Subject: Servo motor for our feed axes, 20,000 a year

Hello,

We build small machine tools and loading robots. For their axes we need an AC servo motor with a holding brake, a shaft oil seal and an encoder: 1 kW at 3000 rpm, 3.18 N m continuous and 8.78 N m peak. Our drive gives 230 V three-phase, 4.25 A continuous and 12.37 A peak.

With its power off, the brake must hold 3.5 N m. It only holds an axis that the drive has stopped. Its 24 V supply can sag to 21.6 V, and it must still release with the motor hot. Belts pull 245 N across the shaft, 25 mm in front of the mounting face, and 98 N along it; the bearings should last 20,000 hours. Keep rotor inertia under 3 kg cm². The encoder gets 5 V and one RS-485 pair, gives at least 8,000 steps a turn, and lets the drive start without hunting for the rotor.

The machine side is fixed: 86 mm square flange, four M6 on a 100 mm circle, tightened from behind with a straight key, and an 80 h7 spigot 3 mm high. The shaft is 16 h6, 35 mm long with 30 usable, with a 5 x 5 x 20 key and an M5 end thread. Behind the face there is 220 mm, and on the cable side 65 mm from the shaft's axis. The leads are at least 300 mm long and end in latching plugs of 2 x 3 and 3 x 3 ways at 4.2 mm pitch. The mass limit is 6.5 kg.

The motors work at 0 to 40 °C in oil splash and dust that would choke anything drawing air. The body must reach IP65; the plugs sit in a dry duct.

We are aiming at a works cost of 150 euros. As a small-motor works, you told us that your presses stop at 80 t and that you have no hands for inserting coils.

Regards,
Purchasing, axis systems

# The design

**What the axis asks for**

3.18 N m at 3000 rpm is 3.18 × 314 = 1,000 W, so the ratings agree, and the rotor can sit straight on the output shaft. A gearbox would add play and parts for nothing. An induction rotor needs current to make its field, and that heat has nowhere to go in a sealed body without a fan. I choose a permanent-magnet rotor, which leaves nearly all the heat in the stator, next to the housing.

The belt load acts 36 mm in front of the front bearing's middle, and the bearings are 163 mm apart. The front one therefore carries 245 × 199/163 = 299 N, the rear one 54 N.

From the face backwards I place the front bearing, stator, brake, rear bearing and encoder. The brake could also go behind the rear shield. But that needs a second machined wall and another sealed joint, and the motor already takes 218 of the 220 mm.

**Torque inside 86 mm**

The stator is 80 across with a 46 bore, 86 long, with twelve teeth and ten poles. The rotor is 45 across, which leaves a 0.5 air gap. Core and magnets come to about 2.2 kg cm², and the shaft, brake parts and the rest bring it to about 2.6. For equal torque, inertia rises with the diameter squared: a rotor of 54 would come to about 3.5, over the limit.

Winding decides the stator's form. In a one-piece stator the slots open only about 2.4 mm at the bore. A winding needle for 1.0 wire would need a free lane in each slot, and inserting coils by hand is ruled out. So each tooth is its own pack of 172 interlocked 0.5 sheets, wound with free room all round: 27 turns, at 4.25/0.785 = 5.4 A/mm². Tongues and grooves join the twelve, and a pegged PBT ring at each end holds them closed until the housing is shrunk on. Moulded caps and folded polyester film insulate each tooth. A passive ring-shaped board joins the coils into three phases, which saves hand wiring.

I estimate 0.85 N m per ampere, so 0.85 × 4.25 = 3.61 N m with cold magnets. At 100 °C they lose about 8%, which leaves 3.32. A stack of 76 would give only 3.32 × 76/86 = 2.93 N m hot, 8% too little, so it is 86 long. The back voltage at 3000 rpm is 0.85 × 314/√3 = 154 V between lines, well under the supply.

The rotor core is also one interlocked pack. Its tongue lies in a keyway of the shaft, and twenty arc magnets are glued on and wrapped in glass tape.

**The housing and the heat**

The housing needs about 305 cm³ of metal. In grey iron that is 2.2 kg against 0.82 kg in aluminium, and the motor would reach about 7.1 kg. Machining aluminium from solid starts with a 3.3 kg block, which the cost aim does not allow. So it is gravity die-cast in A356, a process that can feed the thick corner lobes, and then turned. Four corner grooves let a straight key reach the M6 screws.

The stator seat is 0.09 tight. When everything is 80 K warmer, aluminium outgrows steel by 80 × 80 × 11e-6 = 0.07, which leaves 0.02. The bore's JS7 can take 0.015 of that, and the joined stator's diameter has no tolerance yet. So its hot grip isn't shown: before release that tolerance must be set, and the fit made tighter if 8.78 N m asks for it.

**Shaft and bearings**

A 6004 in front is located both ways: a collar and a circlip hold its inner ring, a housing shoulder and the seal plate its outer ring. A 6202 behind floats against a wave washer of 60 N. With the pull along the shaft added to the washer, the front bearing sees 0.56 × 299 + 1.9 × 158 = 468 N. That gives (9,400/468)³ = 8,100 million turns, about 45,000 hours.

The C45 shaft is turned and ground, with a hardened 19 mm track for the seal. The seal plate and the rear shield are die-cast in A380, with their fits turned in one chucking.

**A brake that lets go when hot**

Springs close it, so it holds without power. Six springs give 6 × 11.64 × 3.8 = 265 N. They press an armature and a friction disc of 27 mean radius against a counter plate. Two faces at a friction value of 0.3 hold 265 × 2 × 0.027 × 0.3 = 4.3 N m. With springs 10% weak and the lining worn by 0.07, 3.8 N m remain.

Stronger springs would hold more, but the hot coil must beat them at 21.6 V. The gap is 7 − 3.8 − 3 = 0.2 mm: spacer less armature less lining. So spacers and armature are ground, and the lining is faced within 0.02. That keeps the new gap within 0.24, and the 0.07 of wear opens it to 0.31.

Springs 10% strong press with 292 N. A coil of 0.25 wire, which I estimate at 320 N over 0.24 mm, would pull only 320 × (0.24/0.31)² = 192 N over the worn gap. At a given voltage the ampere-turns grow with the wire's section, so 0.30 wire gives 1.44 times as many: 320 × (1.44 × 0.24/0.31)² = 398 N, less what the steel takes near saturation. In a groove 16 deep that coil would draw 17 W. The groove is 24 deep, which holds 1,430 turns and brings it down to 11 W.

The magnet pot is turned from low-carbon steel. Armature and counter plate are blanked; the armature takes about 340 × 4 × 350 = 476 kN, 49 t, within the 80 t press. The disc is phenolic lining on a square hub of sintered steel.

**Reading the shaft**

A glass disc with 2,500 lines gives 10,000 edges a turn before any interpolation. At a track radius of 15.5 the lines are 0.039 apart. A disc carried straight on the motor shaft would take up its run-out, and 0.02 of that is half a line. The encoder therefore has its own preloaded bearings, and a slotted steel spring plate lets it follow the shaft while holding it against turning. Three pole tracks tell the drive where the rotor stands at switch-on. A pin in the encoder's hub enters a slot in the shaft's tail, so a replacement goes on in the same position and needs only the fine trim that the spring plate's slots allow.

**Leads and sealing**

A lead that leaves upright has only 65 − 43 = 22 mm in which to bend over, too little for one 8 mm thick, so both leads leave forward under low hoods. A steel saddle clamps the power lead to the housing, and a cable tie secures the encoder lead. The earth core has a loop, so it comes taut last. O-rings seal the seal plate and the shield. Flat gaskets seal the cover and hoods, with moulded feet that stop them at 1.2 of their 1.5 mm. Steel sleeves carry the cover screws' load past the plastic.

Bearings, shaft seal, O-rings, magnets, plugs, washers and fasteners are bought.

**Order of assembly**

1. Wind the teeth, close the stator, solder the board and varnish.
2. Shrink the stator into the warm housing and fit the front bearing.
3. Build the rotor. Slide the brake over its hub in the open, released with 24 V; add rear bearing and shield.
4. Draw this unit in from behind on a guide bar, then fit circlip and seal plate.
5. Connect the power lead, set and lock the encoder, and close the cover.

For service, four screws free the cover, and a loop in the encoder wires lets it come off far enough to reach the plug. The brake sits in front of the rear bearing, which is pressed on the shaft, so changing it is workshop work.

**Check against the brief**

- Torque: to be measured on a hot motor. At 4.25 A I expect 3.61 N m cold and 3.61 × 0.92 = 3.32 hot; at peak current, where the steel begins to saturate, about 10.3 cold and 9.5 hot. Hot, that is only 4% over the rated torque, and it rests on my estimate of 0.85 N m per ampere. Iron loss and the drag of seal and bearings still have to be worked out and taken off; if they use up the 4%, the coils need more turns.
- Winding temperature: to be tested at 4.25 A in air of 40 °C. The polyester film limits it to about 130 °C.
- Brake holding: to be tested on run-in linings. I expect 3.8 N m at the least, if the lining keeps its 0.3, which is 9% over the 3.5. Below 0.28 it falls short and needs a lining with more friction, as stronger springs would hinder release.
- Brake release, hot at 21.6 V: to be tested, at the worn gap of 0.31 too. There I expect up to 398 N against 292 N from springs 10% strong, but the pull is an estimate, and the steel's share near saturation has to be measured.
- Bearing life: met for fatigue, 45,000 hours at the front bearing; the grease's life in the hot motor is to be tested.
- Inertia: met, about 2.6 kg cm².
- Encoder: met for its 10,000 steps and pole signals; the board's RS-485 electronics are still to be designed and tested.
- Flange, shaft and plugs: met, with 86 square, holes on 100, spigot 80 h7 x 3, shaft 16 h6 x 35 with 30 usable, and plugs at 4.2 pitch. The seal plate's 42 mm boss stands 1 mm beyond the spigot; the buyer must be asked whether the machine clears it.
- Room: met, 218 mm behind the face, and 56.6 mm from the axis over the power hood.
- Leads: met, each over 350 mm.
- Mass: met, about 5.7 kg: 5.5 for the pieces, the rest for leads, varnish and grease.
- IP65: to be tested.
- Cost: not costed; the 150 euros stay open until parts and work are priced. Tooth-by-tooth winding, cast housing and blanked plates serve it.

design.py (build123d, millimetres) builds the pieces and their assembly, and ends with product, the parts list, where each made piece names the folder of its shop programs. Its other words: bodies: what moves as one, the first standing still; joins: how the copies of a body hold; joints: a tree, each at 0 in the pose drawn; after: joints that move first; loose: taken away before the rest moves; stops: copies that meet at the end of a range; springs: their two ends; cables: drawn only; order: each copy with the way it comes from, and how far; show: about six seconds of the product at work; yearly: how many are made in a year; spec: the ratings, loads, sizes and flows of such a product; drives: what moves each axis; tools: tool points with their payload; tolerances: datums, sizes and fits that matter, by piece. Part 1 of 3:

FILE: design.py
"""AC servo motor: 86 flange, 1 kW, 3000 rpm, with holding brake, oil seal and optical encoder."""

import math

from build123d import *

# The motor's own frame: z along the shaft from the mounting face to the rear, y toward the outlets, x up.

# ---------------------------------------------------------------- fits and fasteners
PRESS = 0.04  # interference on the diameter
BEARING_PRESS, BEARING_BAND = 0.01, [-0.008, 0]  # of the shaft's two bearing seats, which are ground to k6
SHRINK_FIT = 0.09  # of the stator: still tight when the housing is 80 K warmer
SLIP, PILOT_PLAY = 0.03, 0.1  # play on the diameter, off the shaft: of small seats, and of large pilots
LEAD_IN = 0.5
RELIEF = (0.8, 0.3)  # width and depth of the groove that takes the tool's radius out of a shoulder
PIN_PRESS = 0.02  # of dowels, and of the pegs that lock the sheets of a pack
PITCH = {2: 0.4, 2.5: 0.45, 3: 0.5, 4: 0.7, 5: 0.8}
CLEARANCE = {2: 2.4, 2.5: 2.9, 3: 3.4, 4: 4.5}
SUNK_D = 6.8  # countersink for ISO 10642 M3
LOCK_WASHER_T, EARTH_WASHER_T, LUG_T = 0.9, 0.4, 0.75
COVER_WASHER = (8, 4.3, 0.5)  # ISO 7092 M4
CORD, GLAND_W, GLAND_DEPTH = 1.5, 2.1, 1.15  # O-rings and their grooves
GASKET_T, GASKET_GAP = 1.5, 1.2  # free and squeezed

# ---------------------------------------------------------------- outside
FRAME = 86
GROOVE_AT, GROOVE_R, EDGE_R = 29, 6, 3  # corner grooves: their walls from the axis, inner and outer radius
FLANGE_T, FLANGE_R, FLANGE_RISE, FLANGE_BLEND = 10, 6.5, 0.8, 3
BOLT_CIRCLE, BOLT_HOLE, BOLT_SEAT_D, BOLT_SEAT_Z = 100, 6.6, 12, 8  # IEC-style servo flange for four M6
SPIGOT_D, SPIGOT_H = 80, 3  # h7
HOUSING_L, SHIELD_T, BODY_L = 162.5, 9.5, 218
TIE_X, TIE_Y, TIE_ROOM = 38.3, 23, 4.3  # the screws of shield and cover, one of each at every corner
SHIELD_TIES = [(TIE_X, -TIE_Y), (TIE_Y, TIE_X), (-TIE_X, TIE_Y), (-TIE_Y, -TIE_X)]
COVER_TIES = [(x, -y) for x, y in SHIELD_TIES]
TIE_THREAD, TIP_ROOM = 12, 2  # in the housing: for the shield's screws, and for the tips of the cover's

# ---------------------------------------------------------------- shaft and bearings
SHAFT_D, SHAFT_OUT, SHAFT_USABLE, END_THREAD = 16, 35, 30, 15  # h6, tapped M5; under the cap
KEY_B, KEY_L, KEYWAY_W, KEYWAY_DEPTH = 5, 20, 4.98, 3  # DIN 6885, P9
FRONT_BEARING, FRONT_BEARING_Z = (20, 42, 12, 27), 5  # 6004: bore, outside, width, inner ring
REAR_BEARING, REAR_BEARING_Z = (15, 35, 11, 21.4), 168.5  # 6202
SHIM = (21, 15, 0.5)  # DIN 988: it widens the rear bearing's shoulder
ENCODER_BEARING = (12, 21, 5, 14.9)  # 6801
FRONT_CLIP = (19, 1.2, 4, 2.6, 2, 3.6)  # DIN 471 20: groove, thickness, lug, back, holes, gap
HUB_CLIP = (16.2, 1, 3.8, 2.3, 1.7, 3.3)  # DIN 471 17
CLIP_PLAY = 0.1
WAVE_OD, WAVE_ID, WAVE_T, WAVE_H = 34.6, 29, 0.4, 1.7  # 60 N at this height
COLLAR_D, CORE_SEAT_D, NECK_D, HUB_SEAT_D = 25, 22, 20.5, 17
TAIL_D, TAIL_FROM, TAIL_END, TAIL_THREAD = 8, 181, 195, 7  # the encoder's seat
TRACK_D, TRACK_END = 19, 1.5  # the seal's track: bearing and circlip pass over it without touching

# ---------------------------------------------------------------- seal plate and front wall
PLATE_D, PLATE_T, PLATE_BOSS_D, PLATE_BOSS_H, PLATE_HOLE = 75, 3.5, 42, 1, 29  # the boss ends 1 behind the shaft's shoulder
PLATE_NIP = 0.2  # the flange stands off its recess, so that the screws (0.4 N m) clamp a bearing of any width within ISO 492
PLATE_SCREW_R, PLATE_THREAD = 32, 7.5
SEAL_OD, SEAL_W, SEAL_LIP = 35, 6, 1  # DIN 3760 form A, 19 x 35 x 6, open toward the oil outside
SEAL_RAMP = (0.4, 1.2)  # leads the lip onto its track
PLATE_RING, PLATE_GLAND_Z = 39.5, 4.5  # its O-ring's bore and groove
WALL_Z, HUB_D, HUB_END, SHOULDER_D, CHAMBER_D = 6, 50, 19, 37, 76
HUB_BEVEL = 2.5  # keeps the bearing hub 3 from the end turns
RIB_W, BOSS_RIB_W, RIB_END = 3, 7, 12.5
REAR_BORE = 80.5
WINDOW_X, WINDOW_Z, WINDOW_R = (-10, 4), (129, 146), 3.5  # for the cores
EARTH_AT = (7.5, 143.5)  # x and z of the earth screw

# ---------------------------------------------------------------- stator and rotor
SLOTS, POLES, STACK_Z, STACK_L, SHEET = 12, 10, 28, 86, 0.5
SHEETS = round(STACK_L / SHEET)  # in the rotor, and in each of the twelve teeth, which are wound singly and then joined into a ring
INTERLOCK_D, INTERLOCK_H, INTERLOCK_TAPER, TOOTH_INTERLOCKS = 1.5, 0.25, 2, [(27, 0), (32.5, 0)]  # half-sheared pegs: the die presses each sheet into the last
STATOR_D, STATOR_BORE, YOKE_AT, TOOTH_W = 80, 46, 34.5, 6
SHOE_AT, SHOE_TIP_AT, SHOE_W, ROOT_R = 25, 23.5, 9.6, 0.4
JOINT_AT, JOINT_W, JOINT_H = 37.5, 2.4, 1  # tongue and groove between two teeth
RING_D, RING_BORE, RING_T, RING_PEG_AT, RING_PEG_D = 79.4, 74.6, 2, 38.2, 1.4  # a pegged ring at each end holds the twelve together
BACK_GROOVE_W, BACK_GROOVE_DEPTH = 3, 0.5
PEG_AT, PEG_Y, PEG_D, PEG_L, PEG_FOOT_W = 35.9, 4.5, 1.5, 3, 1.8  # the caps' pegs stand in the yoke, clear of the flux in the tooth's root
CAP_WALL, CAP_SADDLE, CAP_SADDLE_R, CAP_INNER, CAP_OUTER = 1.6, 4, 1.5, (11, 7.5), (17, 9.5)  # flanges: width, height
CAP_SLOT_W, CAP_SLOT_AT, CAP_SLOT_DEPTH, CAP_POST, CAP_POST_D, CAP_POST_AT = 1.4, 4.5, 4, 10, 2.8, 35.7  # the posts carry the coil board
LINER_T, LINER_R, LINER_GAP = 0.25, 0.25, 0.05  # polyester film, folded right round each side of a coil
LINER_OVER, LINER_LAP = 2.5, 3  # creepage to the iron: past each end of the pack, and where the two flaps lap
WIRE_D, TAIL_AT, TAIL_OVER = 1, (30, 3.5), 0.8  # 27 turns a coil, 57% of the liner's room: 0.85 N m an ampere
BOARD_T, COIL_BOARD_D, COIL_BOARD_BORE, TAIL_HOLE = 1.6, 76, 49, 1.3
PHASE_PADS, PHASE_HOLE = {"U": (5.2, 35), "V": (0, 35.5), "W": (-5.2, 35)}, 1.5
CORE_D, NIB_W, NIB_H, CORE_HOLE_R, CORE_HOLE_D, TONGUE_PLAY = 39, 1.8, 0.7, 15, 3, 0.1
MAGNET_T, MAGNET_ARC, MAGNET_ROWS, MAGNET_BED, WRAP_T, GLUE_LINE = 2.75, 30, 2, 0.1, 0.25, 0.03

# ---------------------------------------------------------------- brake
BRAKE_TORQUE = 3.5  # N m, the least that it holds without power: more than the motor's rated torque
BRAKE_D, BRAKE_BORE, BRAKE_T, BRAKE_Z = 74, 22, 28, 140
SPACER_R, SPRING_R, BRAKE_SCREW_R = 33, 32.25, 31
COIL_GROOVE, COIL_DEPTH, POTTING = (38, 55), 24, 0.5  # deep enough for a coil that still releases the brake with its lining worn
LEAD_SLOT_W, LEAD_SLOT_DEPTH, BRAKE_THREAD = 5, 3.5, 7.5
DOWEL_D, DOWEL_L, DOWEL_DEPTH, DOWEL_PLAY = 3, 8, 5, 0.1  # ISO 2338: it clocks the brake to the shield
AIR_GAP, ARMATURE_T, ARMATURE_BORE, COUNTER_T, COUNTER_D, COUNTER_BORE, EAR_R = 0.2, 3.8, 25, 2.8, 64, 43, 5.5
SPACER_D, SPACER_BORE, SPACER_L, GUIDE_PLAY = 6, 3.2, 7, 0.15
LINING_D, LINING_BORE, LINING_STEP, LINING_T = 59, 49, 0.4, SPACER_L - ARMATURE_T - AIR_GAP
LINING_BOSS_D, LINING_BOSS_H = 41, 2.5
SQUARE, SQUARE_R, SQUARE_PLAY, SQUARE_LEAD = 26, 3, 0.1, 0.6  # with the guides' play, the braked shaft rocks 0.85 degrees
BRAKE_HUB_L, BRAKE_HUB_GAP, HUB_KEYWAY, PUNCH_LAND = 12, 0.8, 2.3, 0.2
SPRINGS, SPRING_D, SPRING_WIRE, SPRING_COILS, SPRING_FREE, SPRING_L, SPRING_POCKET = 6, 6, 1, 7, 15.8, 12, 6.3
SPACER_ANGLE, BRAKE_MOUNT_ANGLE = 30, 90

# ---------------------------------------------------------------- rear shield
SHIELD_DRAFT, SHIELD_SPIGOT_L, SHIELD_GLAND_Z = 1.5, 5, -3.4
SHIELD_HUB_D, SHIELD_HUB_END, SHIELD_HOLE = 43, 20.7, 26
RIM_D, RIM_W, RIM_H = 74.4, 2.5, 3  # the cover's pilot
POST_X, POST_D, POST_END, POST_THREAD = 30, 7, 23.7, 7  # they carry the spring plate
CORING_AT, CORING_D, CORING_DEPTH = (38.5, 14.3), 3, 6.5  # beside each screw, within the gasket's line
CAST_DRAFT = 3

# ---------------------------------------------------------------- encoder
FLEX_T, FLEX_BORE, FLEX_SCREW_R, FLEX_PAD, FLEX_EAR, FLEX_R = 0.3, 14, 16, 7, (7, 14), 0.5
FLEX_WEB, FLEX_WINDOW, FLEX_SPAN, FLEX_TIP = (49.6, 23), 38, 46, 3  # the frame between the two sets of leaves
FLEX_LEAF, FLEX_LEAF_X, FLEX_TRIM = 1.2, 27, 6  # trim: degrees each way in the slots, to set the pole signals
BASE_D, BASE_H, BASE_LIP, BASE_LIP_D, BASE_ROOM_D, BASE_THREAD = 50, 18.5, 1.5, 18, 38, 6
RELIEF_W, RELIEF_DEPTH = 25, 0.5  # room for the spring plate to bend
BEARING_SPACER = (20.9, 18, 2)  # between the outer rings alone
INDEX_PIN_D, INDEX_PIN_L, INDEX_PIN_Z, INDEX_SLOT_W, INDEX_SLOT_FLOOR = 2, 3, 4, 2.1, 2.6  # ISO 2338: it clocks the hub to the magnets
BOARD_SCREW_R, BOARD_SCREW_ANGLE, BOARD_HOLE = 21.75, 30, 7
TRACK_R, DISC_D, DISC_T = 15.5, 36, 1
LAMP_D, LAMP_L, LAMP_FLANGE, LAMP_SLOT_W, LAMP_SLOT_DEPTH, LAMP_LEAD, LAMP_PITCH, LAMP_WAY = 3, 4.2, 3.8, 4, 3.5, 0.5, 2, 4
LENS_D, LENS_T, DETECTOR = 4, 1.5, (5, 5, 2.2)
HUB_STEP_D, HUB_FLANGE_D, HUB_FLANGE_T, HUB_STEP, HUB_WEB, HUB_RECESS_D = 14.5, 20, 1, 0.5, 2.5, 6.2
DOME_H, DOME_WALL, DOME_WELL_R = 7, 1.3, 2.6
SOCKET, SOCKET_Y, SOCKET_PITCH = (9.5, 4.05, 4.25), 20.5, 1.25  # five ways at 1.25, keyed

# ---------------------------------------------------------------- encoder cover
COVER_WALL, COVER_INSET, COVER_DRAFT, COVER_EDGE_R, COVER_CORNER_R = 2.5, 0.25, 1, 3.5, 4
NOTCH_L, RECESS_L = 7.5, 7.5  # room for the heads of the shield's screws, and of its own
LOBE_POCKET = (6.3, 7.5, 2.5)
COVER_SLEEVE = (5.5, 4.2)  # steel tubes carry the screws' preload past the plastic
COVER_WINDOW, COVER_WINDOW_Z = (10, 12), 204
INSERT_D, INSERT_L, INSERT_HOLE, INSERT_PAD = 4, 4, 5, (8, 6.6)

# ---------------------------------------------------------------- outlets, leads and plugs
HOOD_WALL, HOOD_BOSS_D, HOOD_RECESS_R, NOSE_OUT, GROMMET_WING, GROMMET_SQUEEZE = 2, 6.6, 3.4, 1.5, 1.5, 0.2
HOOD_FOOT, HOOD_FOOT_AT = (3, 2), 3  # beside each screw, they set the gasket's squeeze
GROMMET_L, GROMMET_GRIP = HOOD_WALL + 3, 0.3
STRAP, STRAP_HEAD, STRAP_STOP = (1.8, 0.8), (3.2, 2.8), (1.2, 4)  # a cable tie on the encoder lead lies between the grommet and two ribs
CLAMP_AT, CLAMP_W, CLAMP_L, CLAMP_T, CLAMP_R, CLAMP_SCREW_Y = 9, 6.5, 28, 1, 1, 10.5  # a steel saddle anchors the power lead to the housing
CLAMP_SPAN, CLAMP_SQUEEZE, CLAMP_RIDGE, CLAMP_BITE = 8.2, 0.6, (6, 7), 1  # it presses the sheath onto a cast ridge, a fifth of its diameter in all
POWER_Z, POWER_L, POWER_W, POWER_H, POWER_LEAN = 114.5, 35.5, 35, 12.4, (0.25, 1.3, 1)  # lean of front, back and sides
POWER_SCREW, POWER_RECESS, POWER_SEAT = (20.5, 13.3), 10.5, 8.6
SIGNAL_Z, SIGNAL_L, SIGNAL_W, SIGNAL_H, SIGNAL_DRAFT = 186, 29, 30, 11.2, 2
SIGNAL_NOSE, SIGNAL_SCREW, SIGNAL_RECESS, SIGNAL_SEAT = (4.5, 18), (12, 10.5), 5.5, 6.8
GASKET_W = 3.2
POWER_LEAD_D, SIGNAL_LEAD_D, SLEEVE_D, SLEEVE_L, CORE_WIRE_D, BRAKE_WIRE_D, SIGNAL_WIRE_D = 8, 6.5, 8.8, 38, 1.8, 1.3, 1
WAY, SILO, SILO_L, SILO_KEY, CONTACT_D = 4.2, 3.7, 10, 0.9, 2
PLUG_BODY_L, PLUG_WALL = 15, 0.85
SHELL_L, SHELL_W, SHELL_NECK, SHELL_H, SHELL_RAMP, SHELL_WALL = 27, 23, 7.5, 11, (9, 15), 1.5
SHELL_SCREW, SHELL_SEAT, SHELL_HEAD_D, SHELL_NUT, SHELL_GRIP = (4.5, 7.3), 5, 5.4, 5.2, 3  # grip: how far the plug lies in it
SHELL_RIBS, SHELL_RIB_R, SHELL_RIB_L = 3, 0.7, 15  # a finger's grip on the ramp
PLUG_RIM, PLUG_RIM_L = 0.6, 1.3
SHELL_BITE, SHELL_RIDGE_L, SHELL_STOP = 0.8, 2, (1, 4)  # a ridge squeezes the sheath; two ribs back the plug
CAP_D, CAP_L, CAP_TIP, CAP_T, CAP_R, CAP_CROWN, CAP_RIB, CAP_GRIP, CAP_SQUEEZE = 23, 46, -52, 0.9, 4, 1.5, 0.9, 8, 0.4  # shipping cap
LABEL, LABEL_Z = (40, 60, 0.1), 75

# ---------------------------------------------------------------- places that follow from the sizes
HALF = FRAME / 2
STACK_END, STATOR_STOP = STACK_Z + STACK_L, STACK_Z - RING_T
SHIELD_END = HOUSING_L + SHIELD_T
COVER_Z = SHIELD_END + GASKET_GAP
COVER_L = BODY_L - COVER_Z
RECESS_Z = PLATE_T - SPIGOT_H + PLATE_NIP
FRONT_BEARING_END = FRONT_BEARING_Z + FRONT_BEARING[2]
REAR_BEARING_END = REAR_BEARING_Z + REAR_BEARING[2]
BRAKE_SEAT = BRAKE_Z + BRAKE_T - HOUSING_L
LINING_Z, LINING_R = BRAKE_Z - SPACER_L, (LINING_D + LINING_BORE) / 4
BRAKE_HUB_END = LINING_Z + LINING_T - BRAKE_HUB_GAP
BRAKE_HUB_Z = BRAKE_HUB_END - BRAKE_HUB_L
COIL_BOARD_Z = STACK_END + CAP_POST
BASE_Z = HOUSING_L + POST_END + FLEX_T
ENCODER_BEARINGS = [BASE_LIP, BASE_LIP + ENCODER_BEARING[2] + BEARING_SPACER[2]]
BASE_FLOOR = ENCODER_BEARINGS[1] + ENCODER_BEARING[2]
DISC_Z = BASE_FLOOR + HUB_STEP + HUB_FLANGE_T
HUB_FLOOR = TAIL_END - BASE_Z
BOARD_TOP = BASE_Z + BASE_H + BOARD_T
HOOD_Y = HALF + GASKET_GAP
POWER_AXIS, SIGNAL_AXIS = (POWER_H - HOOD_WALL) / 2, (SIGNAL_H - HOOD_WALL) / 2
CLAMP_Z, LEAD_HEIGHT = POWER_Z + CLAMP_AT, GASKET_GAP + POWER_AXIS
COVER_SLEEVE_L, COVER_SEAT = BODY_L - RECESS_L - SHIELD_END, BODY_L - RECESS_L + COVER_WASHER[2]
SLOT_ANGLE = 360 / SLOTS
LOW = (Align.CENTER, Align.CENTER, Align.MIN)
HIGH = (Align.CENTER, Align.CENTER, Align.MAX)


def lean(height, angle):
    return height * math.tan(math.radians(angle))


def circle_of(radius, count, start=0):
    return [(radius * math.cos(a), radius * math.sin(a)) for a in (math.radians(start + 360 * k / count) for k in range(count))]


BOLTS = circle_of(BOLT_CIRCLE / 2, 4, 45)
PLATE_SCREWS = circle_of(PLATE_SCREW_R, 3, 90)
SPACERS = circle_of(SPACER_R, 3, SPACER_ANGLE)
BRAKE_MOUNTS = circle_of(BRAKE_SCREW_R, 3, BRAKE_MOUNT_ANGLE)
BRAKE_DOWEL = circle_of(BRAKE_SCREW_R, 1, SPACER_ANGLE)[0]
SPRING_SEATS = circle_of(SPRING_R, SPRINGS)
CORE_INTERLOCKS = circle_of(CORE_HOLE_R, POLES // 2, 360 / POLES)
PEGS = [(PEG_AT, PEG_Y), (PEG_AT, -PEG_Y)]
CLAMP_SCREWS = [(0, CLAMP_SCREW_Y), (0, -CLAMP_SCREW_Y)]
POSTS = [(POST_X, 0), (-POST_X, 0)]
FLEX_SCREWS = [(0, FLEX_SCREW_R), (0, -FLEX_SCREW_R)]
BOARD_SCREWS = circle_of(BOARD_SCREW_R, 3, BOARD_SCREW_ANGLE)
LAMP_LEADS = [(BOARD_SCREW_R, side * LAMP_PITCH / 2) for side in (1, -1)]
POWER_SCREWS = [(POWER_SCREW[0], side * POWER_SCREW[1]) for side in (1, -1)]
SIGNAL_SCREWS = [(SIGNAL_SCREW[0], side * SIGNAL_SCREW[1]) for side in (1, -1)]
TOOTH_ANGLES = [SLOT_ANGLE * (k + 0.5) for k in range(SLOTS)]


def turned(x, y, angle):
    a = math.radians(angle)
    return x * math.cos(a) - y * math.sin(a), x * math.sin(a) + y * math.cos(a)


COIL_TAILS = [turned(TAIL_AT[0], side * TAIL_AT[1], angle) for angle in TOOTH_ANGLES for side in (-1, 1)]


def outlet_plane(z, y=HALF):
    """The outlet side: its x runs to the rear from z, its y is the motor's x."""
    return Plane(origin=(0, y, z), x_dir=(0, 0, 1), z_dir=(0, 1, 0))


def half_section(points):
    """The face of (radius, z) points that a round piece is revolved from."""
    with BuildSketch(Plane.XZ) as section:
        with BuildLine():
            Polyline(*points, close=True)
        make_face()
    return section.sketch


def nearest(sketch, x, y):
    return sketch.vertices().sort_by_distance((x, y, 0))[0]


def drilled_depth(d, thread):
    return thread + 2.5 * PITCH[d]


def tapped_hole(d, thread):
    """A blind tapped hole, from the origin along -z."""
    with BuildPart() as hole:
        Cylinder(d / 2, thread, align=HIGH)
        Cylinder((d - PITCH[d]) / 2, drilled_depth(d, thread), align=HIGH)
    return hole.part


def sunk_hole(depth):
    """A countersunk M3 clearance hole, from the origin along +z."""
    r = CLEARANCE[3] / 2
    with BuildPart() as hole:
        revolve(half_section([(0, 0), (SUNK_D / 2, 0), (r, SUNK_D / 2 - r), (r, depth), (0, depth)]), Axis.Z)
    return hole.part


def body_outline(z=0, inset=0, edge=EDGE_R):
    """The square with its four corner grooves."""
    half, wall = HALF - inset, GROOVE_AT - inset
    with BuildSketch(Plane.XY.offset(z)) as outline:
        Rectangle(2 * half, 2 * wall)
        Rectangle(2 * wall, 2 * half)
        fillet(outline.vertices().sort_by_distance((0, 0, 0))[4:], edge)
        fillet(outline.vertices().sort_by_distance((0, 0, 0))[:4], GROOVE_R + inset)
    return outline.sketch


def corner_rooms(ties, z=0, radius=TIE_ROOM):
    """The room round the heads of these screws, open to the outside."""
    with BuildSketch(Plane.XY.offset(z)) as rooms:
        for x, y in ties:
            with Locations((x + math.copysign(10, x), y + math.copysign(10, y))):
                RectangleRounded(20 + 2 * radius, 20 + 2 * radius, radius)
    return rooms.sketch


# ================================================================ castings
def flange_blend():
    """The radius in which the corner grooves run out into the flange's back."""
    with BuildPart() as blend:
        with Locations((0, 0, FLANGE_T)):
            Box(2 * FRAME, 2 * FRAME, 1, align=HIGH)
        extrude(body_outline(FLANGE_T), amount=2 * FLANGE_BLEND)
        fillet(blend.faces().filter_by(Plane.XY).sort_by(Axis.Z)[1].inner_wires()[0].edges(), FLANGE_BLEND)
        with BuildSketch():
            RectangleRounded(FRAME, FRAME, FLANGE_R)
        extrude(amount=2 * FLANGE_T, mode=Mode.INTERSECT)
    return blend.part


def housing_outside():
    with BuildPart() as outside:
        with BuildSketch():
            RectangleRounded(FRAME, FRAME, FLANGE_R)
        extrude(amount=FLANGE_T)
        with BuildSketch(Plane.XY.offset(FLANGE_T)):
            RectangleRounded(FRAME, FRAME, FLANGE_R)
        with BuildSketch(Plane.XY.offset(FLANGE_T + FLANGE_RISE)):
            RectangleRounded(2 * (GROOVE_AT - EDGE_R), 2 * (GROOVE_AT - EDGE_R), FLANGE_R)
        loft(ruled=True)  # draft on the flange's back
        add(flange_blend())
        extrude(body_outline(FLANGE_T), amount=HOUSING_L - FLANGE_T)
        with BuildSketch(outlet_plane(CLAMP_Z)):
            RectangleRounded(*CLAMP_RIDGE, 2)
        extrude(amount=LEAD_HEIGHT - POWER_LEAD_D / 2 + CLAMP_BITE, taper=20)
    return outside.part


def housing_ribs():
    """Six ribs from the bearing hub to the wall; three are wide enough for the seal plate's screws."""
    with BuildPart() as ribs:
        for width, start in ((BOSS_RIB_W, 90), (RIB_W, 30)):
            with BuildSketch(Plane.XY.offset(WALL_Z)):
                with PolarLocations((HUB_D + CHAMBER_D) / 4, 3, start):
                    Rectangle((CHAMBER_D - HUB_D) / 2 + 3, width + 2 * lean(RIB_END - WALL_Z, CAST_DRAFT + 1))
            extrude(amount=RIB_END - WALL_Z, taper=CAST_DRAFT + 1)
    return ribs.part


CHAMBER = [(HUB_D / 2 - HUB_BEVEL, HUB_END), (HUB_D / 2, HUB_END - HUB_BEVEL), (HUB_D / 2 + lean(HUB_END - WALL_Z - 1, CAST_DRAFT), WALL_Z + 1),
           (HUB_D / 2 + 1.6, WALL_Z), (CHAMBER_D / 2 - 1.4, WALL_Z), (CHAMBER_D / 2 - 0.4, WALL_Z + 1), (CHAMBER_D / 2, STATOR_STOP)]
STATOR_SEAT = [((STATOR_D - SHRINK_FIT) / 2, STATOR_STOP), ((STATOR_D - SHRINK_FIT) / 2, STACK_END), (REAR_BORE / 2, STACK_END + 1.5),
               (REAR_BORE / 2, HOUSING_L - 1.5), (REAR_BORE / 2 + LEAD_IN, HOUSING_L)]
BEARING_SEAT = [(PLATE_D / 2, -SPIGOT_H), (PLATE_D / 2, RECESS_Z), (FRONT_BEARING[1] / 2 + LEAD_IN, RECESS_Z), (FRONT_BEARING[1] / 2, RECESS_Z + LEAD_IN),
                (FRONT_BEARING[1] / 2, FRONT_BEARING_END), (SHOULDER_D / 2, FRONT_BEARING_END), (SHOULDER_D / 2, HUB_END)]


def make_housing():
    with BuildPart() as housing:
        add(housing_outside())
        Cylinder(SPIGOT_D / 2, SPIGOT_H, align=HIGH)
        chamfer(housing.edges().group_by(Axis.Z)[0], LEAD_IN)
        with BuildSketch():  # relief at the spigot's root
            Circle(HALF)
            Circle(SPIGOT_D / 2 - RELIEF[1], mode=Mode.SUBTRACT)
        extrude(amount=-RELIEF[0], mode=Mode.SUBTRACT)
        revolve(half_section([(0, -SPIGOT_H), *BEARING_SEAT, *CHAMBER, *STATOR_SEAT, (0, HOUSING_L)]), Axis.Z, mode=Mode.SUBTRACT)
        with Locations((0, 0, STATOR_STOP)):  # relief at the stator's shoulder
            Cylinder(STATOR_D / 2 + RELIEF[1], RELIEF[0], align=LOW, mode=Mode.SUBTRACT)
        add(housing_ribs())
        with Locations(*BOLTS):
            Cylinder(BOLT_HOLE / 2, BOLT_SEAT_Z, align=LOW, mode=Mode.SUBTRACT)
            with Locations((0, 0, BOLT_SEAT_Z)):
                Cylinder(BOLT_SEAT_D / 2, FLANGE_T, align=LOW, mode=Mode.SUBTRACT)
        with Locations(*[(x, y, RECESS_Z) for x, y in PLATE_SCREWS]):
            add(tapped_hole(3, PLATE_THREAD), rotation=(180, 0, 0), mode=Mode.SUBTRACT)
        with Locations(*[(x, y, HOUSING_L) for x, y in SHIELD_TIES]):
            add(tapped_hole(4, TIE_THREAD), mode=Mode.SUBTRACT)
        with Locations(*[(x, y, HOUSING_L) for x, y in COVER_TIES]):
            Cylinder(CLEARANCE[4] / 2, TIP_ROOM, align=HIGH, mode=Mode.SUBTRACT)
        with BuildSketch(outlet_plane(0)):  # window, and M3 for hood, cord clamp and earth
            with Locations((sum(WINDOW_Z) / 2, sum(WINDOW_X) / 2)):
                RectangleRounded(WINDOW_Z[1] - WINDOW_Z[0], WINDOW_X[1] - WINDOW_X[0], WINDOW_R)
            with Locations(EARTH_AT[::-1], *[(POWER_Z + x, y) for x, y in POWER_SCREWS], *[(CLAMP_Z, y) for _, y in CLAMP_SCREWS]):
                Circle(1.5)
        extrude(amount=-8, mode=Mode.SUBTRACT)
    return housing.part


PLATE_PILOT_END = FRONT_BEARING_Z + SPIGOT_H
PLATE_FRONT = [(PLATE_BOSS_D / 2 - 0.2, -PLATE_BOSS_H), (PLATE_BOSS_D / 2, 0), (PLATE_D / 2 - 0.3, 0), (PLATE_D / 2 - 0.1, PLATE_T)]
PLATE_PILOT_R = (FRONT_BEARING[1] - PILOT_PLAY) / 2
PLATE_PILOT = [(PLATE_PILOT_R, PLATE_T), (PLATE_PILOT_R, PLATE_PILOT_END - LEAD_IN), (PLATE_PILOT_R - LEAD_IN, PLATE_PILOT_END)]
PLATE_BORE = [(SEAL_OD / 2 + LEAD_IN, PLATE_PILOT_END), (SEAL_OD / 2, PLATE_PILOT_END - 1.4), (SEAL_OD / 2, SEAL_LIP - PLATE_BOSS_H),
              (PLATE_HOLE / 2, SEAL_LIP - PLATE_BOSS_H), (PLATE_HOLE / 2, -PLATE_BOSS_H)]
PLATE_GLAND_D = FRONT_BEARING[1] - 2 * GLAND_DEPTH


def make_seal_plate():
    """Carries the shaft seal and clamps the front bearing's outer ring."""
    with BuildPart() as plate:
        revolve(half_section([*PLATE_FRONT, *PLATE_PILOT, *PLATE_BORE]), Axis.Z)
        with BuildSketch(Plane.XY.offset(PLATE_GLAND_Z)):
            Circle(PLATE_D / 2)
            Circle(PLATE_GLAND_D / 2, mode=Mode.SUBTRACT)
        extrude(amount=GLAND_W, mode=Mode.SUBTRACT)
        with Locations(*PLATE_SCREWS):
            add(sunk_hole(PLATE_T), mode=Mode.SUBTRACT)
    return plate.part


def shield_back():
    """What stands on the shield's back: bearing hub, the cover's pilot, and two posts tied to the hub."""
    top = SHIELD_T + RIM_H
    with BuildPart() as back:
        with Locations((0, 0, SHIELD_T)):
            Cone(SHIELD_HUB_D / 2 + lean(SHIELD_HUB_END - SHIELD_T, CAST_DRAFT), SHIELD_HUB_D / 2, SHIELD_HUB_END - SHIELD_T, align=LOW)
            with Locations(*POSTS):
                Cone(POST_D / 2 + lean(POST_END - SHIELD_T, CAST_DRAFT), POST_D / 2, POST_END - SHIELD_T, align=LOW)
        with BuildSketch(Plane.XY.offset(SHIELD_T)):
            Rectangle(2 * POST_X, RIB_W + 1)
        extrude(amount=SHIELD_HUB_END - SHIELD_T - 2, taper=CAST_DRAFT)
        revolve(half_section([(RIM_D / 2, SHIELD_T), (RIM_D / 2 - 0.3, top), (RIM_D / 2 - RIM_W + 0.3, top), (RIM_D / 2 - RIM_W, SHIELD_T)]), Axis.Z)
    return back.part


def shield_coring():
    """Eight blind holes that keep the shield's corners thin."""
    with BuildPart() as coring:
        with PolarLocations(0, 4):
            with Locations(*[(CORING_AT[0], side * CORING_AT[1], SHIELD_T) for side in (1, -1)]):
                Cone(CORING_D / 2 - lean(CORING_DEPTH, CAST_DRAFT), CORING_D / 2, CORING_DEPTH, align=HIGH)
    return coring.part


SHIELD_SPIGOT_R = (REAR_BORE - PILOT_PLAY) / 2
SHIELD_FLOOR = REAR_BEARING_END + WAVE_H - HOUSING_L
SHIELD_SPIGOT = [(SHIELD_SPIGOT_R - LEAD_IN, -SHIELD_SPIGOT_L), (SHIELD_SPIGOT_R, LEAD_IN - SHIELD_SPIGOT_L), (SHIELD_SPIGOT_R, 0)]
SHIELD_BORE = [(BRAKE_D / 2 + LEAD_IN, -SHIELD_SPIGOT_L), (BRAKE_D / 2, 1 - SHIELD_SPIGOT_L), (BRAKE_D / 2, BRAKE_SEAT),
               (REAR_BEARING[1] / 2 + LEAD_IN, BRAKE_SEAT), (REAR_BEARING[1] / 2, BRAKE_SEAT + LEAD_IN), (REAR_BEARING[1] / 2, SHIELD_FLOOR),
               (SHIELD_HOLE / 2, SHIELD_FLOOR), (SHIELD_HOLE / 2, SHIELD_HUB_END)]


def make_rear_shield():
    with BuildPart() as shield:
        loft([body_outline(), body_outline(SHIELD_T, lean(SHIELD_T, SHIELD_DRAFT))], ruled=True)
        add(shield_back())
        add(shield_coring(), mode=Mode.SUBTRACT)
        revolve(half_section([(0, -SHIELD_SPIGOT_L), *SHIELD_SPIGOT, (0, 0)]), Axis.Z)
        revolve(half_section([(0, -SHIELD_SPIGOT_L), *SHIELD_BORE, (0, SHIELD_HUB_END)]), Axis.Z, mode=Mode.SUBTRACT)
        with BuildSketch(Plane.XY.offset(SHIELD_GLAND_Z)):
            Circle(HALF)
            Circle(REAR_BORE / 2 - GLAND_DEPTH, mode=Mode.SUBTRACT)
        extrude(amount=GLAND_W, mode=Mode.SUBTRACT)
        with BuildSketch():
            with Locations(*SHIELD_TIES, *BRAKE_MOUNTS):
                Circle(CLEARANCE[4] / 2)
            with Locations(*COVER_TIES):
                Circle(2)  # M4
            with Locations(BRAKE_DOWEL):
                Circle((DOWEL_D + DOWEL_PLAY) / 2)
        extrude(amount=SHIELD_T, mode=Mode.SUBTRACT)
        with Locations(*[(x, y, POST_END) for x, y in POSTS]):
            add(tapped_hole(3, POST_THREAD), mode=Mode.SUBTRACT)
    return shield.part


# ================================================================ encoder cover and outlets
def signal_outline(z=0, inset=0):
    """The encoder hood's foot: a box with a narrower nose for the lead."""
    with BuildSketch(Plane.XY.offset(z)) as outline:
        with Locations(((SIGNAL_NOSE[0] + SIGNAL_L) / 2, 0)):
            RectangleRounded(SIGNAL_L - SIGNAL_NOSE[0] - 2 * inset, SIGNAL_W - 2 * inset, max(3.5 - inset, 1))
        with Locations((SIGNAL_L / 2, 0)):
            RectangleRounded(SIGNAL_L - 2 * inset, SIGNAL_NOSE[1] - 2 * inset, max(2 - inset, 0.8))
    return outline.sketch


def cover_outside():
    with BuildPart() as outside:
        loft([body_outline(0, COVER_INSET), body_outline(COVER_L, COVER_INSET + lean(COVER_L, COVER_DRAFT), COVER_CORNER_R)], ruled=True)
        fillet(outside.edges().group_by(Axis.Z)[-1], COVER_EDGE_R)
        extrude(outlet_plane(SIGNAL_Z - COVER_Z) * signal_outline(), amount=-COVER_WALL)  # a level seat for the hood
    return outside.part


def cover_recesses():
    """What the cover's outside gives up to its own four screws."""
    with BuildPart() as recesses:
        extrude(corner_rooms(COVER_TIES, COVER_L - RECESS_L), amount=RECESS_L + 1, taper=-COVER_DRAFT)
    return recesses.part


def cover_room():
    """The inside, with a lobe round each of the eight screws and two pads for the hood's inserts."""
    side = 2 * (HALF - COVER_INSET - COVER_WALL)
    with BuildPart() as room:
        with BuildSketch() as mouth:
            Rectangle(side, side)
            add(corner_rooms(SHIELD_TIES + COVER_TIES, radius=TIE_ROOM + COVER_WALL).faces(), mode=Mode.SUBTRACT)
            with Locations(*circle_of((GROOVE_AT - COVER_WALL + 10) * math.sqrt(2), 4, 45)):
                RectangleRounded(20, 20, GROOVE_R, mode=Mode.SUBTRACT)
        extrude(amount=COVER_L - COVER_WALL, taper=COVER_DRAFT)
        start = SIGNAL_Z + SIGNAL_SCREW[0] - COVER_Z - INSERT_PAD[0] / 2
        with BuildSketch(Plane.XY.offset(start)):
            with Locations(*[(y + math.copysign(4, y), HALF) for x, y in SIGNAL_SCREWS]):
                RectangleRounded(INSERT_PAD[0] + 8, 2 * INSERT_PAD[1], 1.5)
        extrude(amount=COVER_L - start, taper=-COVER_DRAFT / 2, mode=Mode.SUBTRACT)
    return room.part


def cover_side_holes():
    """Window, insert holes, and pockets that keep the pads' wall even; all lie under the hood."""
    with BuildPart() as holes:
        with BuildSketch(outlet_plane(COVER_WINDOW_Z - COVER_Z)):
            RectangleRounded(COVER_WINDOW[1], COVER_WINDOW[0], 2)
        extrude(amount=-COVER_WALL - 1.5, taper=COVER_DRAFT)
        with BuildSketch(outlet_plane(SIGNAL_Z - COVER_Z)):
            with Locations(*SIGNAL_SCREWS):
                Circle(INSERT_D / 2)
        extrude(amount=-INSERT_HOLE)
        with BuildSketch(outlet_plane(SIGNAL_Z - COVER_Z)):
            with Locations(*[(x + 9.5, y) for x, y in SIGNAL_SCREWS]):
                RectangleRounded(10, INSERT_D, 1.5)
        extrude(amount=COVER_WALL - INSERT_PAD[1], taper=2 * COVER_DRAFT)
    return holes.part


def make_encoder_cover():
    across, along, radius = LOBE_POCKET
    with BuildPart() as cover:
        add(cover_outside())
        add(cover_recesses(), mode=Mode.SUBTRACT)
        add(cover_room(), mode=Mode.SUBTRACT)
        add(cover_side_holes(), mode=Mode.SUBTRACT)
        extrude(corner_rooms(COVER_TIES, radius=TIE_ROOM + 1) & body_outline(0, COVER_INSET + 0.3), amount=-GASKET_GAP)  # feet that set the gasket's squeeze
        extrude(corner_rooms(SHIELD_TIES), amount=NOTCH_L, taper=COVER_DRAFT, mode=Mode.SUBTRACT)
        for place, depth in (((TIE_X - 0.6, 0.4 - TIE_Y), COVER_L - COVER_WALL), ((TIE_X, TIE_Y - 0.4), COVER_L - RECESS_L - COVER_WALL)):
            with BuildSketch(Plane.XY.offset(-GASKET_GAP)):
                with PolarLocations(0, 4):
                    with Locations(place):
                        RectangleRounded(across, along, radius)
            extrude(amount=depth + GASKET_GAP, taper=COVER_DRAFT / 2, mode=Mode.SUBTRACT)
        with Locations(*[(x, y, COVER_L - RECESS_L) for x, y in COVER_TIES]):
            Cylinder((COVER_SLEEVE[0] + PILOT_PLAY) / 2, COVER_WALL + 0.1, align=HIGH, mode=Mode.SUBTRACT)
    return cover.part


def make_cover_sleeve():
    return tube(*COVER_SLEEVE, COVER_SLEEVE_L)


def cover_gasket_outline():
    with BuildSketch() as outline:
        add(body_outline(0, COVER_INSET))
        add(corner_rooms(SHIELD_TIES), mode=Mode.SUBTRACT)
        add(corner_rooms(COVER_TIES, radius=TIE_ROOM + 1), mode=Mode.SUBTRACT)
        Circle(RIM_D / 2 + 0.1, mode=Mode.SUBTRACT)
    return outline.sketch


def make_cover_gasket():
    with BuildPart() as gasket:
        extrude(cover_gasket_outline(), amount=GASKET_T)
    return gasket.part


def lead_arch(x, axis, grow=0, wing=0):
    """The arch that a grommet fills, across the lead at x."""
    with BuildSketch(Plane.YZ.offset(x)) as arch:
        with BuildLine():
            foot = axis + grow + wing + lean(axis, 3)
            Polyline((axis + grow + wing, axis), (foot, 0), (-foot, 0), (-axis - grow - wing, axis))
            ThreePointArc((-axis - grow - wing, axis), (0, 2 * axis + grow), (axis + grow + wing, axis))
        make_face()
    return arch.sketch


def strap_stops(lead):
    with BuildSketch() as stops:
        with Locations(*[(GROMMET_L + STRAP_HEAD[0] + 0.25 + STRAP_STOP[0] / 2, side * ((lead + STRAP_STOP[1]) / 2 + 0.1)) for side in (1, -1)]):
            Rectangle(*STRAP_STOP)
    return stops.sketch


def hood_feet(screws):
    with BuildSketch() as feet:
        with Locations(*[(x, y + math.copysign(HOOD_FOOT_AT, y)) for x, y in screws]):
            RectangleRounded(*HOOD_FOOT, 0.5)
    return feet.sketch


def power_outline(z=0, inset=0):
    front, back, side = (v * z / POWER_H + inset for v in POWER_LEAN)
    with BuildSketch(Plane.XY.offset(z)) as outline:
        with Locations(((POWER_L + front - back) / 2, 0)):
            RectangleRounded(POWER_L - front - back, POWER_W - 2 * side, 1.2)
    return outline.sketch


def power_recesses(z, grow=0):
    with BuildSketch(Plane.XY.offset(z)) as recesses:
        with Locations(*[(x, y + math.copysign(5, y)) for x, y in POWER_SCREWS]):
            RectangleRounded(POWER_RECESS + 2 * grow, 10 + 2 * (HOOD_RECESS_R + grow), 2 + grow)
    return recesses.sketch


def power_hood_outside():
    with BuildPart() as outside:
        loft([power_outline(), power_outline(POWER_H)], ruled=True)
        fillet(outside.edges().group_by(Axis.Z)[-1], 0.8)
        extrude(power_recesses(POWER_SEAT), amount=POWER_H, taper=-2, mode=Mode.SUBTRACT)
    return outside.part


def make_power_hood():
    with BuildPart() as room:
        loft([power_outline(0, HOOD_WALL), power_outline(POWER_H - HOOD_WALL, HOOD_WALL)], ruled=True)
        extrude(power_recesses(POWER_SEAT - HOOD_WALL, HOOD_WALL), amount=POWER_H, taper=-2, mode=Mode.SUBTRACT)
        with BuildSketch():
            with Locations(*[(x, y + math.copysign(2, y)) for x, y in POWER_SCREWS]):
                SlotCenterToCenter(4, HOOD_BOSS_D, rotation=90)
        extrude(amount=POWER_SEAT, taper=-1, mode=Mode.SUBTRACT)
    with BuildPart() as hood:
        add(power_hood_outside())
        add(room.part, mode=Mode.SUBTRACT)
        extrude(lead_arch(-1, POWER_AXIS, -0.1), amount=HOOD_WALL + 2, dir=(1, 0, 0), mode=Mode.SUBTRACT)
        extrude(hood_feet(POWER_SCREWS), amount=-GASKET_GAP, taper=2)
        with Locations(*POWER_SCREWS):
            Cone(CLEARANCE[3] / 2 + 0.1, CLEARANCE[3] / 2, POWER_SEAT, align=LOW, mode=Mode.SUBTRACT)
    return hood.part


def signal_recesses(z, grow=0):
    with BuildSketch(Plane.XY.offset(z)) as recesses:
        with Locations(*[(x + SIGNAL_RECESS - 7, y + math.copysign(5, y)) for x, y in SIGNAL_SCREWS]):
            RectangleRounded(14 + 2 * grow, 10 + 2 * (HOOD_RECESS_R + grow), 2 + grow)
    return recesses.sketch


def signal_hood_outside():
    with BuildPart() as outside:
        loft([signal_outline(), signal_outline(SIGNAL_H, lean(SIGNAL_H, SIGNAL_DRAFT))], ruled=True)
        fillet(outside.edges().group_by(Axis.Z)[-1], 0.8)
        extrude(signal_recesses(SIGNAL_SEAT), amount=SIGNAL_H, taper=-2, mode=Mode.SUBTRACT)
    return outside.part


def make_encoder_hood():
    with BuildPart() as room:
        loft([signal_outline(0, HOOD_WALL), signal_outline(SIGNAL_H - HOOD_WALL, HOOD_WALL + lean(SIGNAL_H - HOOD_WALL, SIGNAL_DRAFT))], ruled=True)
        extrude(signal_recesses(SIGNAL_SEAT - HOOD_WALL, HOOD_WALL - 0.4), amount=SIGNAL_H, taper=-2, mode=Mode.SUBTRACT)
        with BuildSketch():
            with Locations(*[(x - 2, y + math.copysign(2, y)) for x, y in SIGNAL_SCREWS]):
                RectangleRounded(HOOD_BOSS_D + 4, HOOD_BOSS_D + 4, HOOD_BOSS_D / 2)
        extrude(amount=SIGNAL_SEAT, taper=-1, mode=Mode.SUBTRACT)
        extrude(strap_stops(SIGNAL_LEAD_D), amount=SIGNAL_H, taper=-0.8, mode=Mode.SUBTRACT)
    with BuildPart() as hood:
        add(signal_hood_outside())
        add(room.part, mode=Mode.SUBTRACT)
        extrude(lead_arch(-1, SIGNAL_AXIS, -0.1), amount=HOOD_WALL + 2, dir=(1, 0, 0), mode=Mode.SUBTRACT)
        extrude(hood_feet(SIGNAL_SCREWS), amount=-GASKET_GAP, taper=2)
        with Locations(*SIGNAL_SCREWS):
            Cone(CLEARANCE[3] / 2 + 0.1, CLEARANCE[3] / 2, SIGNAL_SEAT, align=LOW, mode=Mode.SUBTRACT)
    return hood.part


def grommet(axis, lead):
    """Seals round the sheath; its wings lie behind the hood's wall."""
    with BuildPart() as rubber:
        extrude(lead_arch(-NOSE_OUT, axis, GROMMET_SQUEEZE), amount=NOSE_OUT + GROMMET_L, dir=(1, 0, 0))
        with Locations((HOOD_WALL + 0.4, 0, 0)):
            Box(GROMMET_L - HOOD_WALL - 0.4, 2 * (axis + GROMMET_WING), axis + 1, align=(Align.MIN, Align.CENTER, Align.MIN))
        with Locations((0, 0, axis)):
            Cylinder((lead - GROMMET_GRIP) / 2, 4 * GROMMET_L, rotation=(0, 90, 0), mode=Mode.SUBTRACT)
    return rubber.part


def make_power_grommet():
    return grommet(POWER_AXIS, POWER_LEAD_D)


def make_encoder_grommet():
    return grommet(SIGNAL_AXIS, SIGNAL_LEAD_D)

def power_gasket_outline():
    """One window for the cord clamp, the cores and the earth lug, and two slots for the screws and the hood's feet."""
    with BuildSketch() as outline:
        add(power_outline())
        with Locations(((GROMMET_L + POWER_L - GASKET_W) / 2 + 3, 0)):
            RectangleRounded(POWER_L - GASKET_W - GROMMET_L - 6, 2 * POWER_SCREW[1] - HOOD_BOSS_D - 1, 2, mode=Mode.SUBTRACT)
        with Locations((CLAMP_AT, 0)):
            RectangleRounded(CLAMP_W + 1, CLAMP_L + 0.8, 1, mode=Mode.SUBTRACT)
        with Locations((EARTH_AT[1] - POWER_Z - 1, EARTH_AT[0] - 1)):
            RectangleRounded(2 * (POWER_Z + POWER_L - GASKET_W - EARTH_AT[1] + 1), 9, 2, mode=Mode.SUBTRACT)
        with Locations(*[(x, y + math.copysign(2, y)) for x, y in POWER_SCREWS]):
            SlotCenterToCenter(4, CLEARANCE[3], rotation=90, mode=Mode.SUBTRACT)
    return outline.sketch


def make_power_gasket():
    with BuildPart() as gasket:
        extrude(power_gasket_outline(), amount=GASKET_T)
    return gasket.part


CLAMP_H = LEAD_HEIGHT + POWER_LEAD_D / 2 - CLAMP_SQUEEZE


def make_cord_clamp():
    """A saddle over the power lead, which runs along x; its feet are screwed down hard on the housing."""
    foot, leg, t = CLAMP_L / 2, CLAMP_SPAN / 2, CLAMP_T
    inside, outside = [(leg, CLAMP_H), (leg + t, t)], [(leg, 0), (leg + t, CLAMP_H + t)]
    half = [inside[0], outside[0], (foot, 0), (foot, t), inside[1], outside[1]]
    with BuildPart() as clamp:
        with BuildSketch(Plane.YZ) as section:
            Polygon(*half, *[(-y, z) for y, z in half[::-1]], align=None)
            for corners, radius in ((inside, CLAMP_R), (outside, CLAMP_R + t)):
                fillet([nearest(section, side * y, z) for y, z in corners for side in (1, -1)], radius)
        extrude(amount=CLAMP_W / 2, both=True)
        with Locations(*CLAMP_SCREWS):
            Cylinder(CLEARANCE[3] / 2, t, align=LOW, mode=Mode.SUBTRACT)
    return clamp.part


def signal_gasket_outline():
    with BuildSketch() as outline:
        add(signal_outline())
        with Locations((COVER_WINDOW_Z - SIGNAL_Z, 0)):
            RectangleRounded(COVER_WINDOW[1], COVER_WINDOW[0], 2, mode=Mode.SUBTRACT)
        with Locations(*[(x, y + math.copysign(2, y)) for x, y in SIGNAL_SCREWS]):
            SlotCenterToCenter(4, CLEARANCE[3], rotation=90, mode=Mode.SUBTRACT)
    return outline.sketch


def make_encoder_gasket():
    with BuildPart() as gasket:
        extrude(signal_gasket_outline(), amount=GASKET_T)
    return gasket.part


def plug_width(ways):
    return (ways - 1) * WAY + SILO + 2 * PLUG_WALL


def shell_outside():
    with BuildPart() as outside:
        with BuildSketch():
            with Locations((SHELL_L / 2, 0)):
                RectangleRounded(SHELL_L, SHELL_W, 1)
        extrude(amount=SHELL_H, taper=1)
        with BuildSketch(Plane.XZ):
            Polygon((0, SHELL_NECK), (SHELL_RAMP[0], SHELL_NECK), (SHELL_RAMP[1], SHELL_H), (0, SHELL_H), align=None)
        extrude(amount=SHELL_W, both=True, mode=Mode.SUBTRACT)
        with BuildSketch(Plane.XZ):
            for k in range(1, SHELL_RIBS + 1):
                up = k / (SHELL_RIBS + 1)
                with Locations((SHELL_RAMP[0] + up * (SHELL_RAMP[1] - SHELL_RAMP[0]), SHELL_NECK + up * (SHELL_H - SHELL_NECK) - SHELL_RIB_R / 2)):
                    Circle(SHELL_RIB_R)
        extrude(amount=SHELL_RIB_L / 2, both=True)
        with BuildSketch(Plane.XY.offset(SHELL_SEAT)):
            with Locations(SHELL_SCREW):
                Circle(SHELL_HEAD_D / 2)
            with Locations((SHELL_SCREW[0], -SHELL_SCREW[1])):
                RegularPolygon(SHELL_NUT / 2, 6, major_radius=False)
        extrude(amount=SHELL_H, mode=Mode.SUBTRACT)
    return outside.part


def make_plug_shell():
    """One of two like halves: they clamp the lead's sheath and catch the rim of the nine-way plug."""
    mouth, roof = plug_width(3) + 0.2, SHELL_H - SHELL_WALL
    with BuildPart() as room:
        with BuildSketch():
            with Locations(((SHELL_RAMP[0] + SHELL_L - SHELL_WALL) / 2, 0)):
                RectangleRounded(SHELL_L - SHELL_WALL - SHELL_RAMP[0], SHELL_W - 2 * SHELL_WALL, 0.6)
        extrude(amount=roof, taper=1)
        with BuildSketch(Plane.XZ):
            Polygon((0, SHELL_NECK - SHELL_WALL), (SHELL_RAMP[0] + 0.5, SHELL_NECK - SHELL_WALL), (SHELL_RAMP[1] + 0.5, roof), (0, roof), align=None)
        extrude(amount=SHELL_W, both=True, mode=Mode.SUBTRACT)
        with BuildSketch():
            with Locations(*[(SHELL_L - SHELL_GRIP - SHELL_STOP[0] / 2 - 0.3, side * (SHELL_W / 2 - SHELL_WALL)) for side in (1, -1)]):
                Rectangle(SHELL_STOP[0], 2 * SHELL_STOP[1])
        extrude(amount=SHELL_H, taper=-0.8, mode=Mode.SUBTRACT)
    with BuildPart() as shell:
        add(shell_outside())
        add(room.part, mode=Mode.SUBTRACT)
        with BuildSketch():
            with Locations((SHELL_L, 0)):
                Rectangle(4 * SHELL_WALL, mouth + 2 * lean(mouth / 2, 1))
        extrude(amount=mouth / 2, taper=1, mode=Mode.SUBTRACT)
        with BuildSketch():
            r, bite, x = SIGNAL_LEAD_D / 2, SHELL_BITE / 2, SHELL_SCREW[0]
            Polygon((0, 0), (SHELL_RAMP[1], 0), (SHELL_RAMP[1], r), (x + SHELL_RIDGE_L, r), (x + SHELL_RIDGE_L / 2, r - bite),
                    (x - SHELL_RIDGE_L / 2, r - bite), (x - SHELL_RIDGE_L, r), (0, r), align=None)
        revolve(axis=Axis.X, mode=Mode.SUBTRACT)
        with Locations(SHELL_SCREW, (SHELL_SCREW[0], -SHELL_SCREW[1])):
            Cone(CLEARANCE[2.5] / 2 + 0.1, CLEARANCE[2.5] / 2, SHELL_SEAT, align=LOW, mode=Mode.SUBTRACT)
    return shell.part


def cap_body(inset):
    """The shipping cap's outside, or with an inset its inside."""
    r, length = CAP_D / 2 - inset, CAP_L - inset
    with BuildPart() as body:
        with BuildSketch(Plane.XZ) as section:
            with BuildLine():
                shoulder = (r - lean(length - CAP_CROWN, 0.6), length - CAP_CROWN)
                Polyline((0, length), (0, 0), (r, 0), shoulder)
                TangentArc((0, length), shoulder, tangent=(1, 0))
            make_face()
            fillet(section.vertices().sort_by_distance((*shoulder, 0))[0], CAP_R - inset)
        revolve(axis=Axis.Z)
    return body.part


def make_shipping_cap():
    with BuildPart() as ribs:  # they grip the shaft beside the key
        with BuildSketch(Plane.XZ):
            grip, end = (SHAFT_D - CAP_SQUEEZE) / 2, CAP_TIP + CAP_L + SHAFT_OUT
            Polygon((CAP_D / 2, 1), (CAP_D / 2, CAP_L), (grip - 1, CAP_L), (grip - 0.6, end + 0.1), (grip, end - 0.5), (grip, end - CAP_GRIP), (grip + 0.5, 4), align=None)
        extrude(amount=2 * CAP_RIB, both=True)
        with BuildSketch(Plane.YZ):
            Trapezoid(CAP_RIB + 2 * lean(CAP_L, 0.8), CAP_L, 90 - 0.8, align=(Align.CENTER, Align.MAX), rotation=180)
        extrude(amount=CAP_D, mode=Mode.INTERSECT)
    with BuildPart() as room:
        add(cap_body(CAP_T))
        with PolarLocations(0, 6, 30):
            add(ribs.part, mode=Mode.SUBTRACT)
    with BuildPart() as cap:
        add(cap_body(0))
        add(room.part, mode=Mode.SUBTRACT)
    return cap.part


def make_rating_label():
    with BuildPart() as label:
        with BuildSketch():
            RectangleRounded(LABEL[1], LABEL[0], 2)
        extrude(amount=LABEL[2])
    return label.part


# ================================================================ stator
def interlocked_sheet(outline, interlocks):
    """A lamination with a peg above and a pit below at each interlock. The die pierces them in a pack's first sheet, to part the packs"""
    pit, peg, taper = INTERLOCK_D / 2, (INTERLOCK_D + PIN_PRESS) / 2, lean(INTERLOCK_H, INTERLOCK_TAPER)
    with BuildPart() as sheet:
        extrude(outline, amount=SHEET)
        with Locations(*interlocks):
            Cone(pit + taper, pit, INTERLOCK_H, align=LOW, mode=Mode.SUBTRACT)
            with Locations((0, 0, SHEET)):
                Cone(peg + taper, peg, INTERLOCK_H, align=LOW)
    return sheet.part


def stator_outline():
    """One tooth with its twelfth of the yoke; x runs out along it, from the motor's axis."""
    half = SLOT_ANGLE / 2
    flank = [(STATOR_BORE / 2 - 1, SHOE_W / 2), (SHOE_TIP_AT, SHOE_W / 2), (SHOE_AT, TOOTH_W / 2), (YOKE_AT, TOOTH_W / 2)]
    joint = [(YOKE_AT / math.cos(math.radians(half)), 0), (JOINT_AT - JOINT_W / 2, 0), (JOINT_AT, JOINT_H), (JOINT_AT + JOINT_W / 2, 0), (STATOR_D / 2 + 2, 0)]
    with BuildSketch() as outline:
        Polygon(*[(x, -y) for x, y in flank], *[turned(*p, -half) for p in joint], *[turned(*p, half) for p in joint[::-1]], *flank[::-1], align=None)
        fillet([nearest(outline, YOKE_AT, side * TOOTH_W / 2) for side in (1, -1)], ROOT_R)
        Circle(STATOR_D / 2, mode=Mode.INTERSECT)
        Circle(STATOR_BORE / 2, mode=Mode.SUBTRACT)
        with Locations((STATOR_D / 2, 0)):
            Rectangle(2 * BACK_GROOVE_DEPTH, BACK_GROOVE_W, mode=Mode.SUBTRACT)  # the winder and the shrinking fixture hold it here
        with Locations((RING_PEG_AT, 0)):
            Circle(RING_PEG_D / 2, mode=Mode.SUBTRACT)
        with Locations(*PEGS):
            Circle(PEG_D / 2, mode=Mode.SUBTRACT)
    return outline.sketch


def make_stator_sheet():
    return interlocked_sheet(stator_outline(), TOOTH_INTERLOCKS)


def stator_ring_body():
    with BuildPart() as ring:
        draft = lean(RING_T, 2)
        revolve(half_section([(RING_BORE / 2, 0), (RING_D / 2, 0), (RING_D / 2 - draft, RING_T), (RING_BORE / 2 + draft, RING_T)]), Axis.Z)
    return ring.part


def make_stator_ring():
    """One peg for each tooth: it keeps the stator closed until the housing shrinks onto it, and leads it into the bore."""
    with BuildPart() as ring:
        add(stator_ring_body())
        with PolarLocations(RING_PEG_AT, SLOTS, TOOTH_ANGLES[0]):
            Cylinder((RING_PEG_D + PRESS) / 2, PEG_L, align=HIGH)
        chamfer(ring.edges().group_by(Axis.Z)[0], 0.3)
    return ring.part


def tooth_cap_outside():
    with BuildPart() as cap:
        with BuildSketch(Plane.YZ.offset(SHOE_AT - CAP_WALL / 2)) as saddle:
            Trapezoid(TOOTH_W, CAP_SADDLE, 89, align=(Align.CENTER, Align.MIN))
            fillet(saddle.vertices().group_by(Axis.Y)[-1], CAP_SADDLE_R)
        extrude(amount=YOKE_AT - SHOE_AT + CAP_WALL)
        for x, (width, height) in ((SHOE_AT - CAP_WALL / 2, CAP_INNER), (YOKE_AT + CAP_WALL / 2, CAP_OUTER)):
            with BuildSketch():
                with Locations((x, 0)):
                    RectangleRounded(CAP_WALL, width, 0.5)
            extrude(amount=height, taper=1)
        with BuildSketch():
            with Locations((PEG_AT, 0)):
                SlotCenterToCenter(2 * PEG_Y, PEG_FOOT_W, rotation=90)  # a foot for the pegs
        extrude(amount=CAP_WALL, taper=1)
        with Locations((CAP_POST_AT, 0)):
            Cone(CAP_POST_D / 2, CAP_POST_D / 2 - 0.2, CAP_POST, align=LOW)
        with BuildSketch(Plane.XY.offset(CAP_OUTER[1] - CAP_SLOT_DEPTH)):  # the winder leads the wire in and out here
            with Locations((YOKE_AT, CAP_SLOT_AT), (YOKE_AT, -CAP_SLOT_AT)):
                Rectangle(4 * CAP_WALL, CAP_SLOT_W)
        extrude(amount=CAP_SLOT_DEPTH, taper=-2, mode=Mode.SUBTRACT)
    return cap.part


def make_tooth_cap():
    """Insulates a tooth's end, where two pegs hold it; its saddle is hollow over the interlocks."""
    with BuildPart() as cap:
        add(tooth_cap_outside())
        with BuildSketch():
            with Locations(((SHOE_AT + YOKE_AT) / 2, 0)):
                RectangleRounded(YOKE_AT - SHOE_AT - 0.6, TOOTH_W - 2 * CAP_WALL, 0.6)
        extrude(amount=CAP_SADDLE - CAP_WALL, taper=2, mode=Mode.SUBTRACT)
        with Locations(*PEGS):
            Cylinder((PEG_D + PRESS) / 2, PEG_L, align=HIGH)
        chamfer(cap.edges().group_by(Axis.Z)[0], 0.3)
    return cap.part


LINER_L = STACK_L + 2 * LINER_OVER
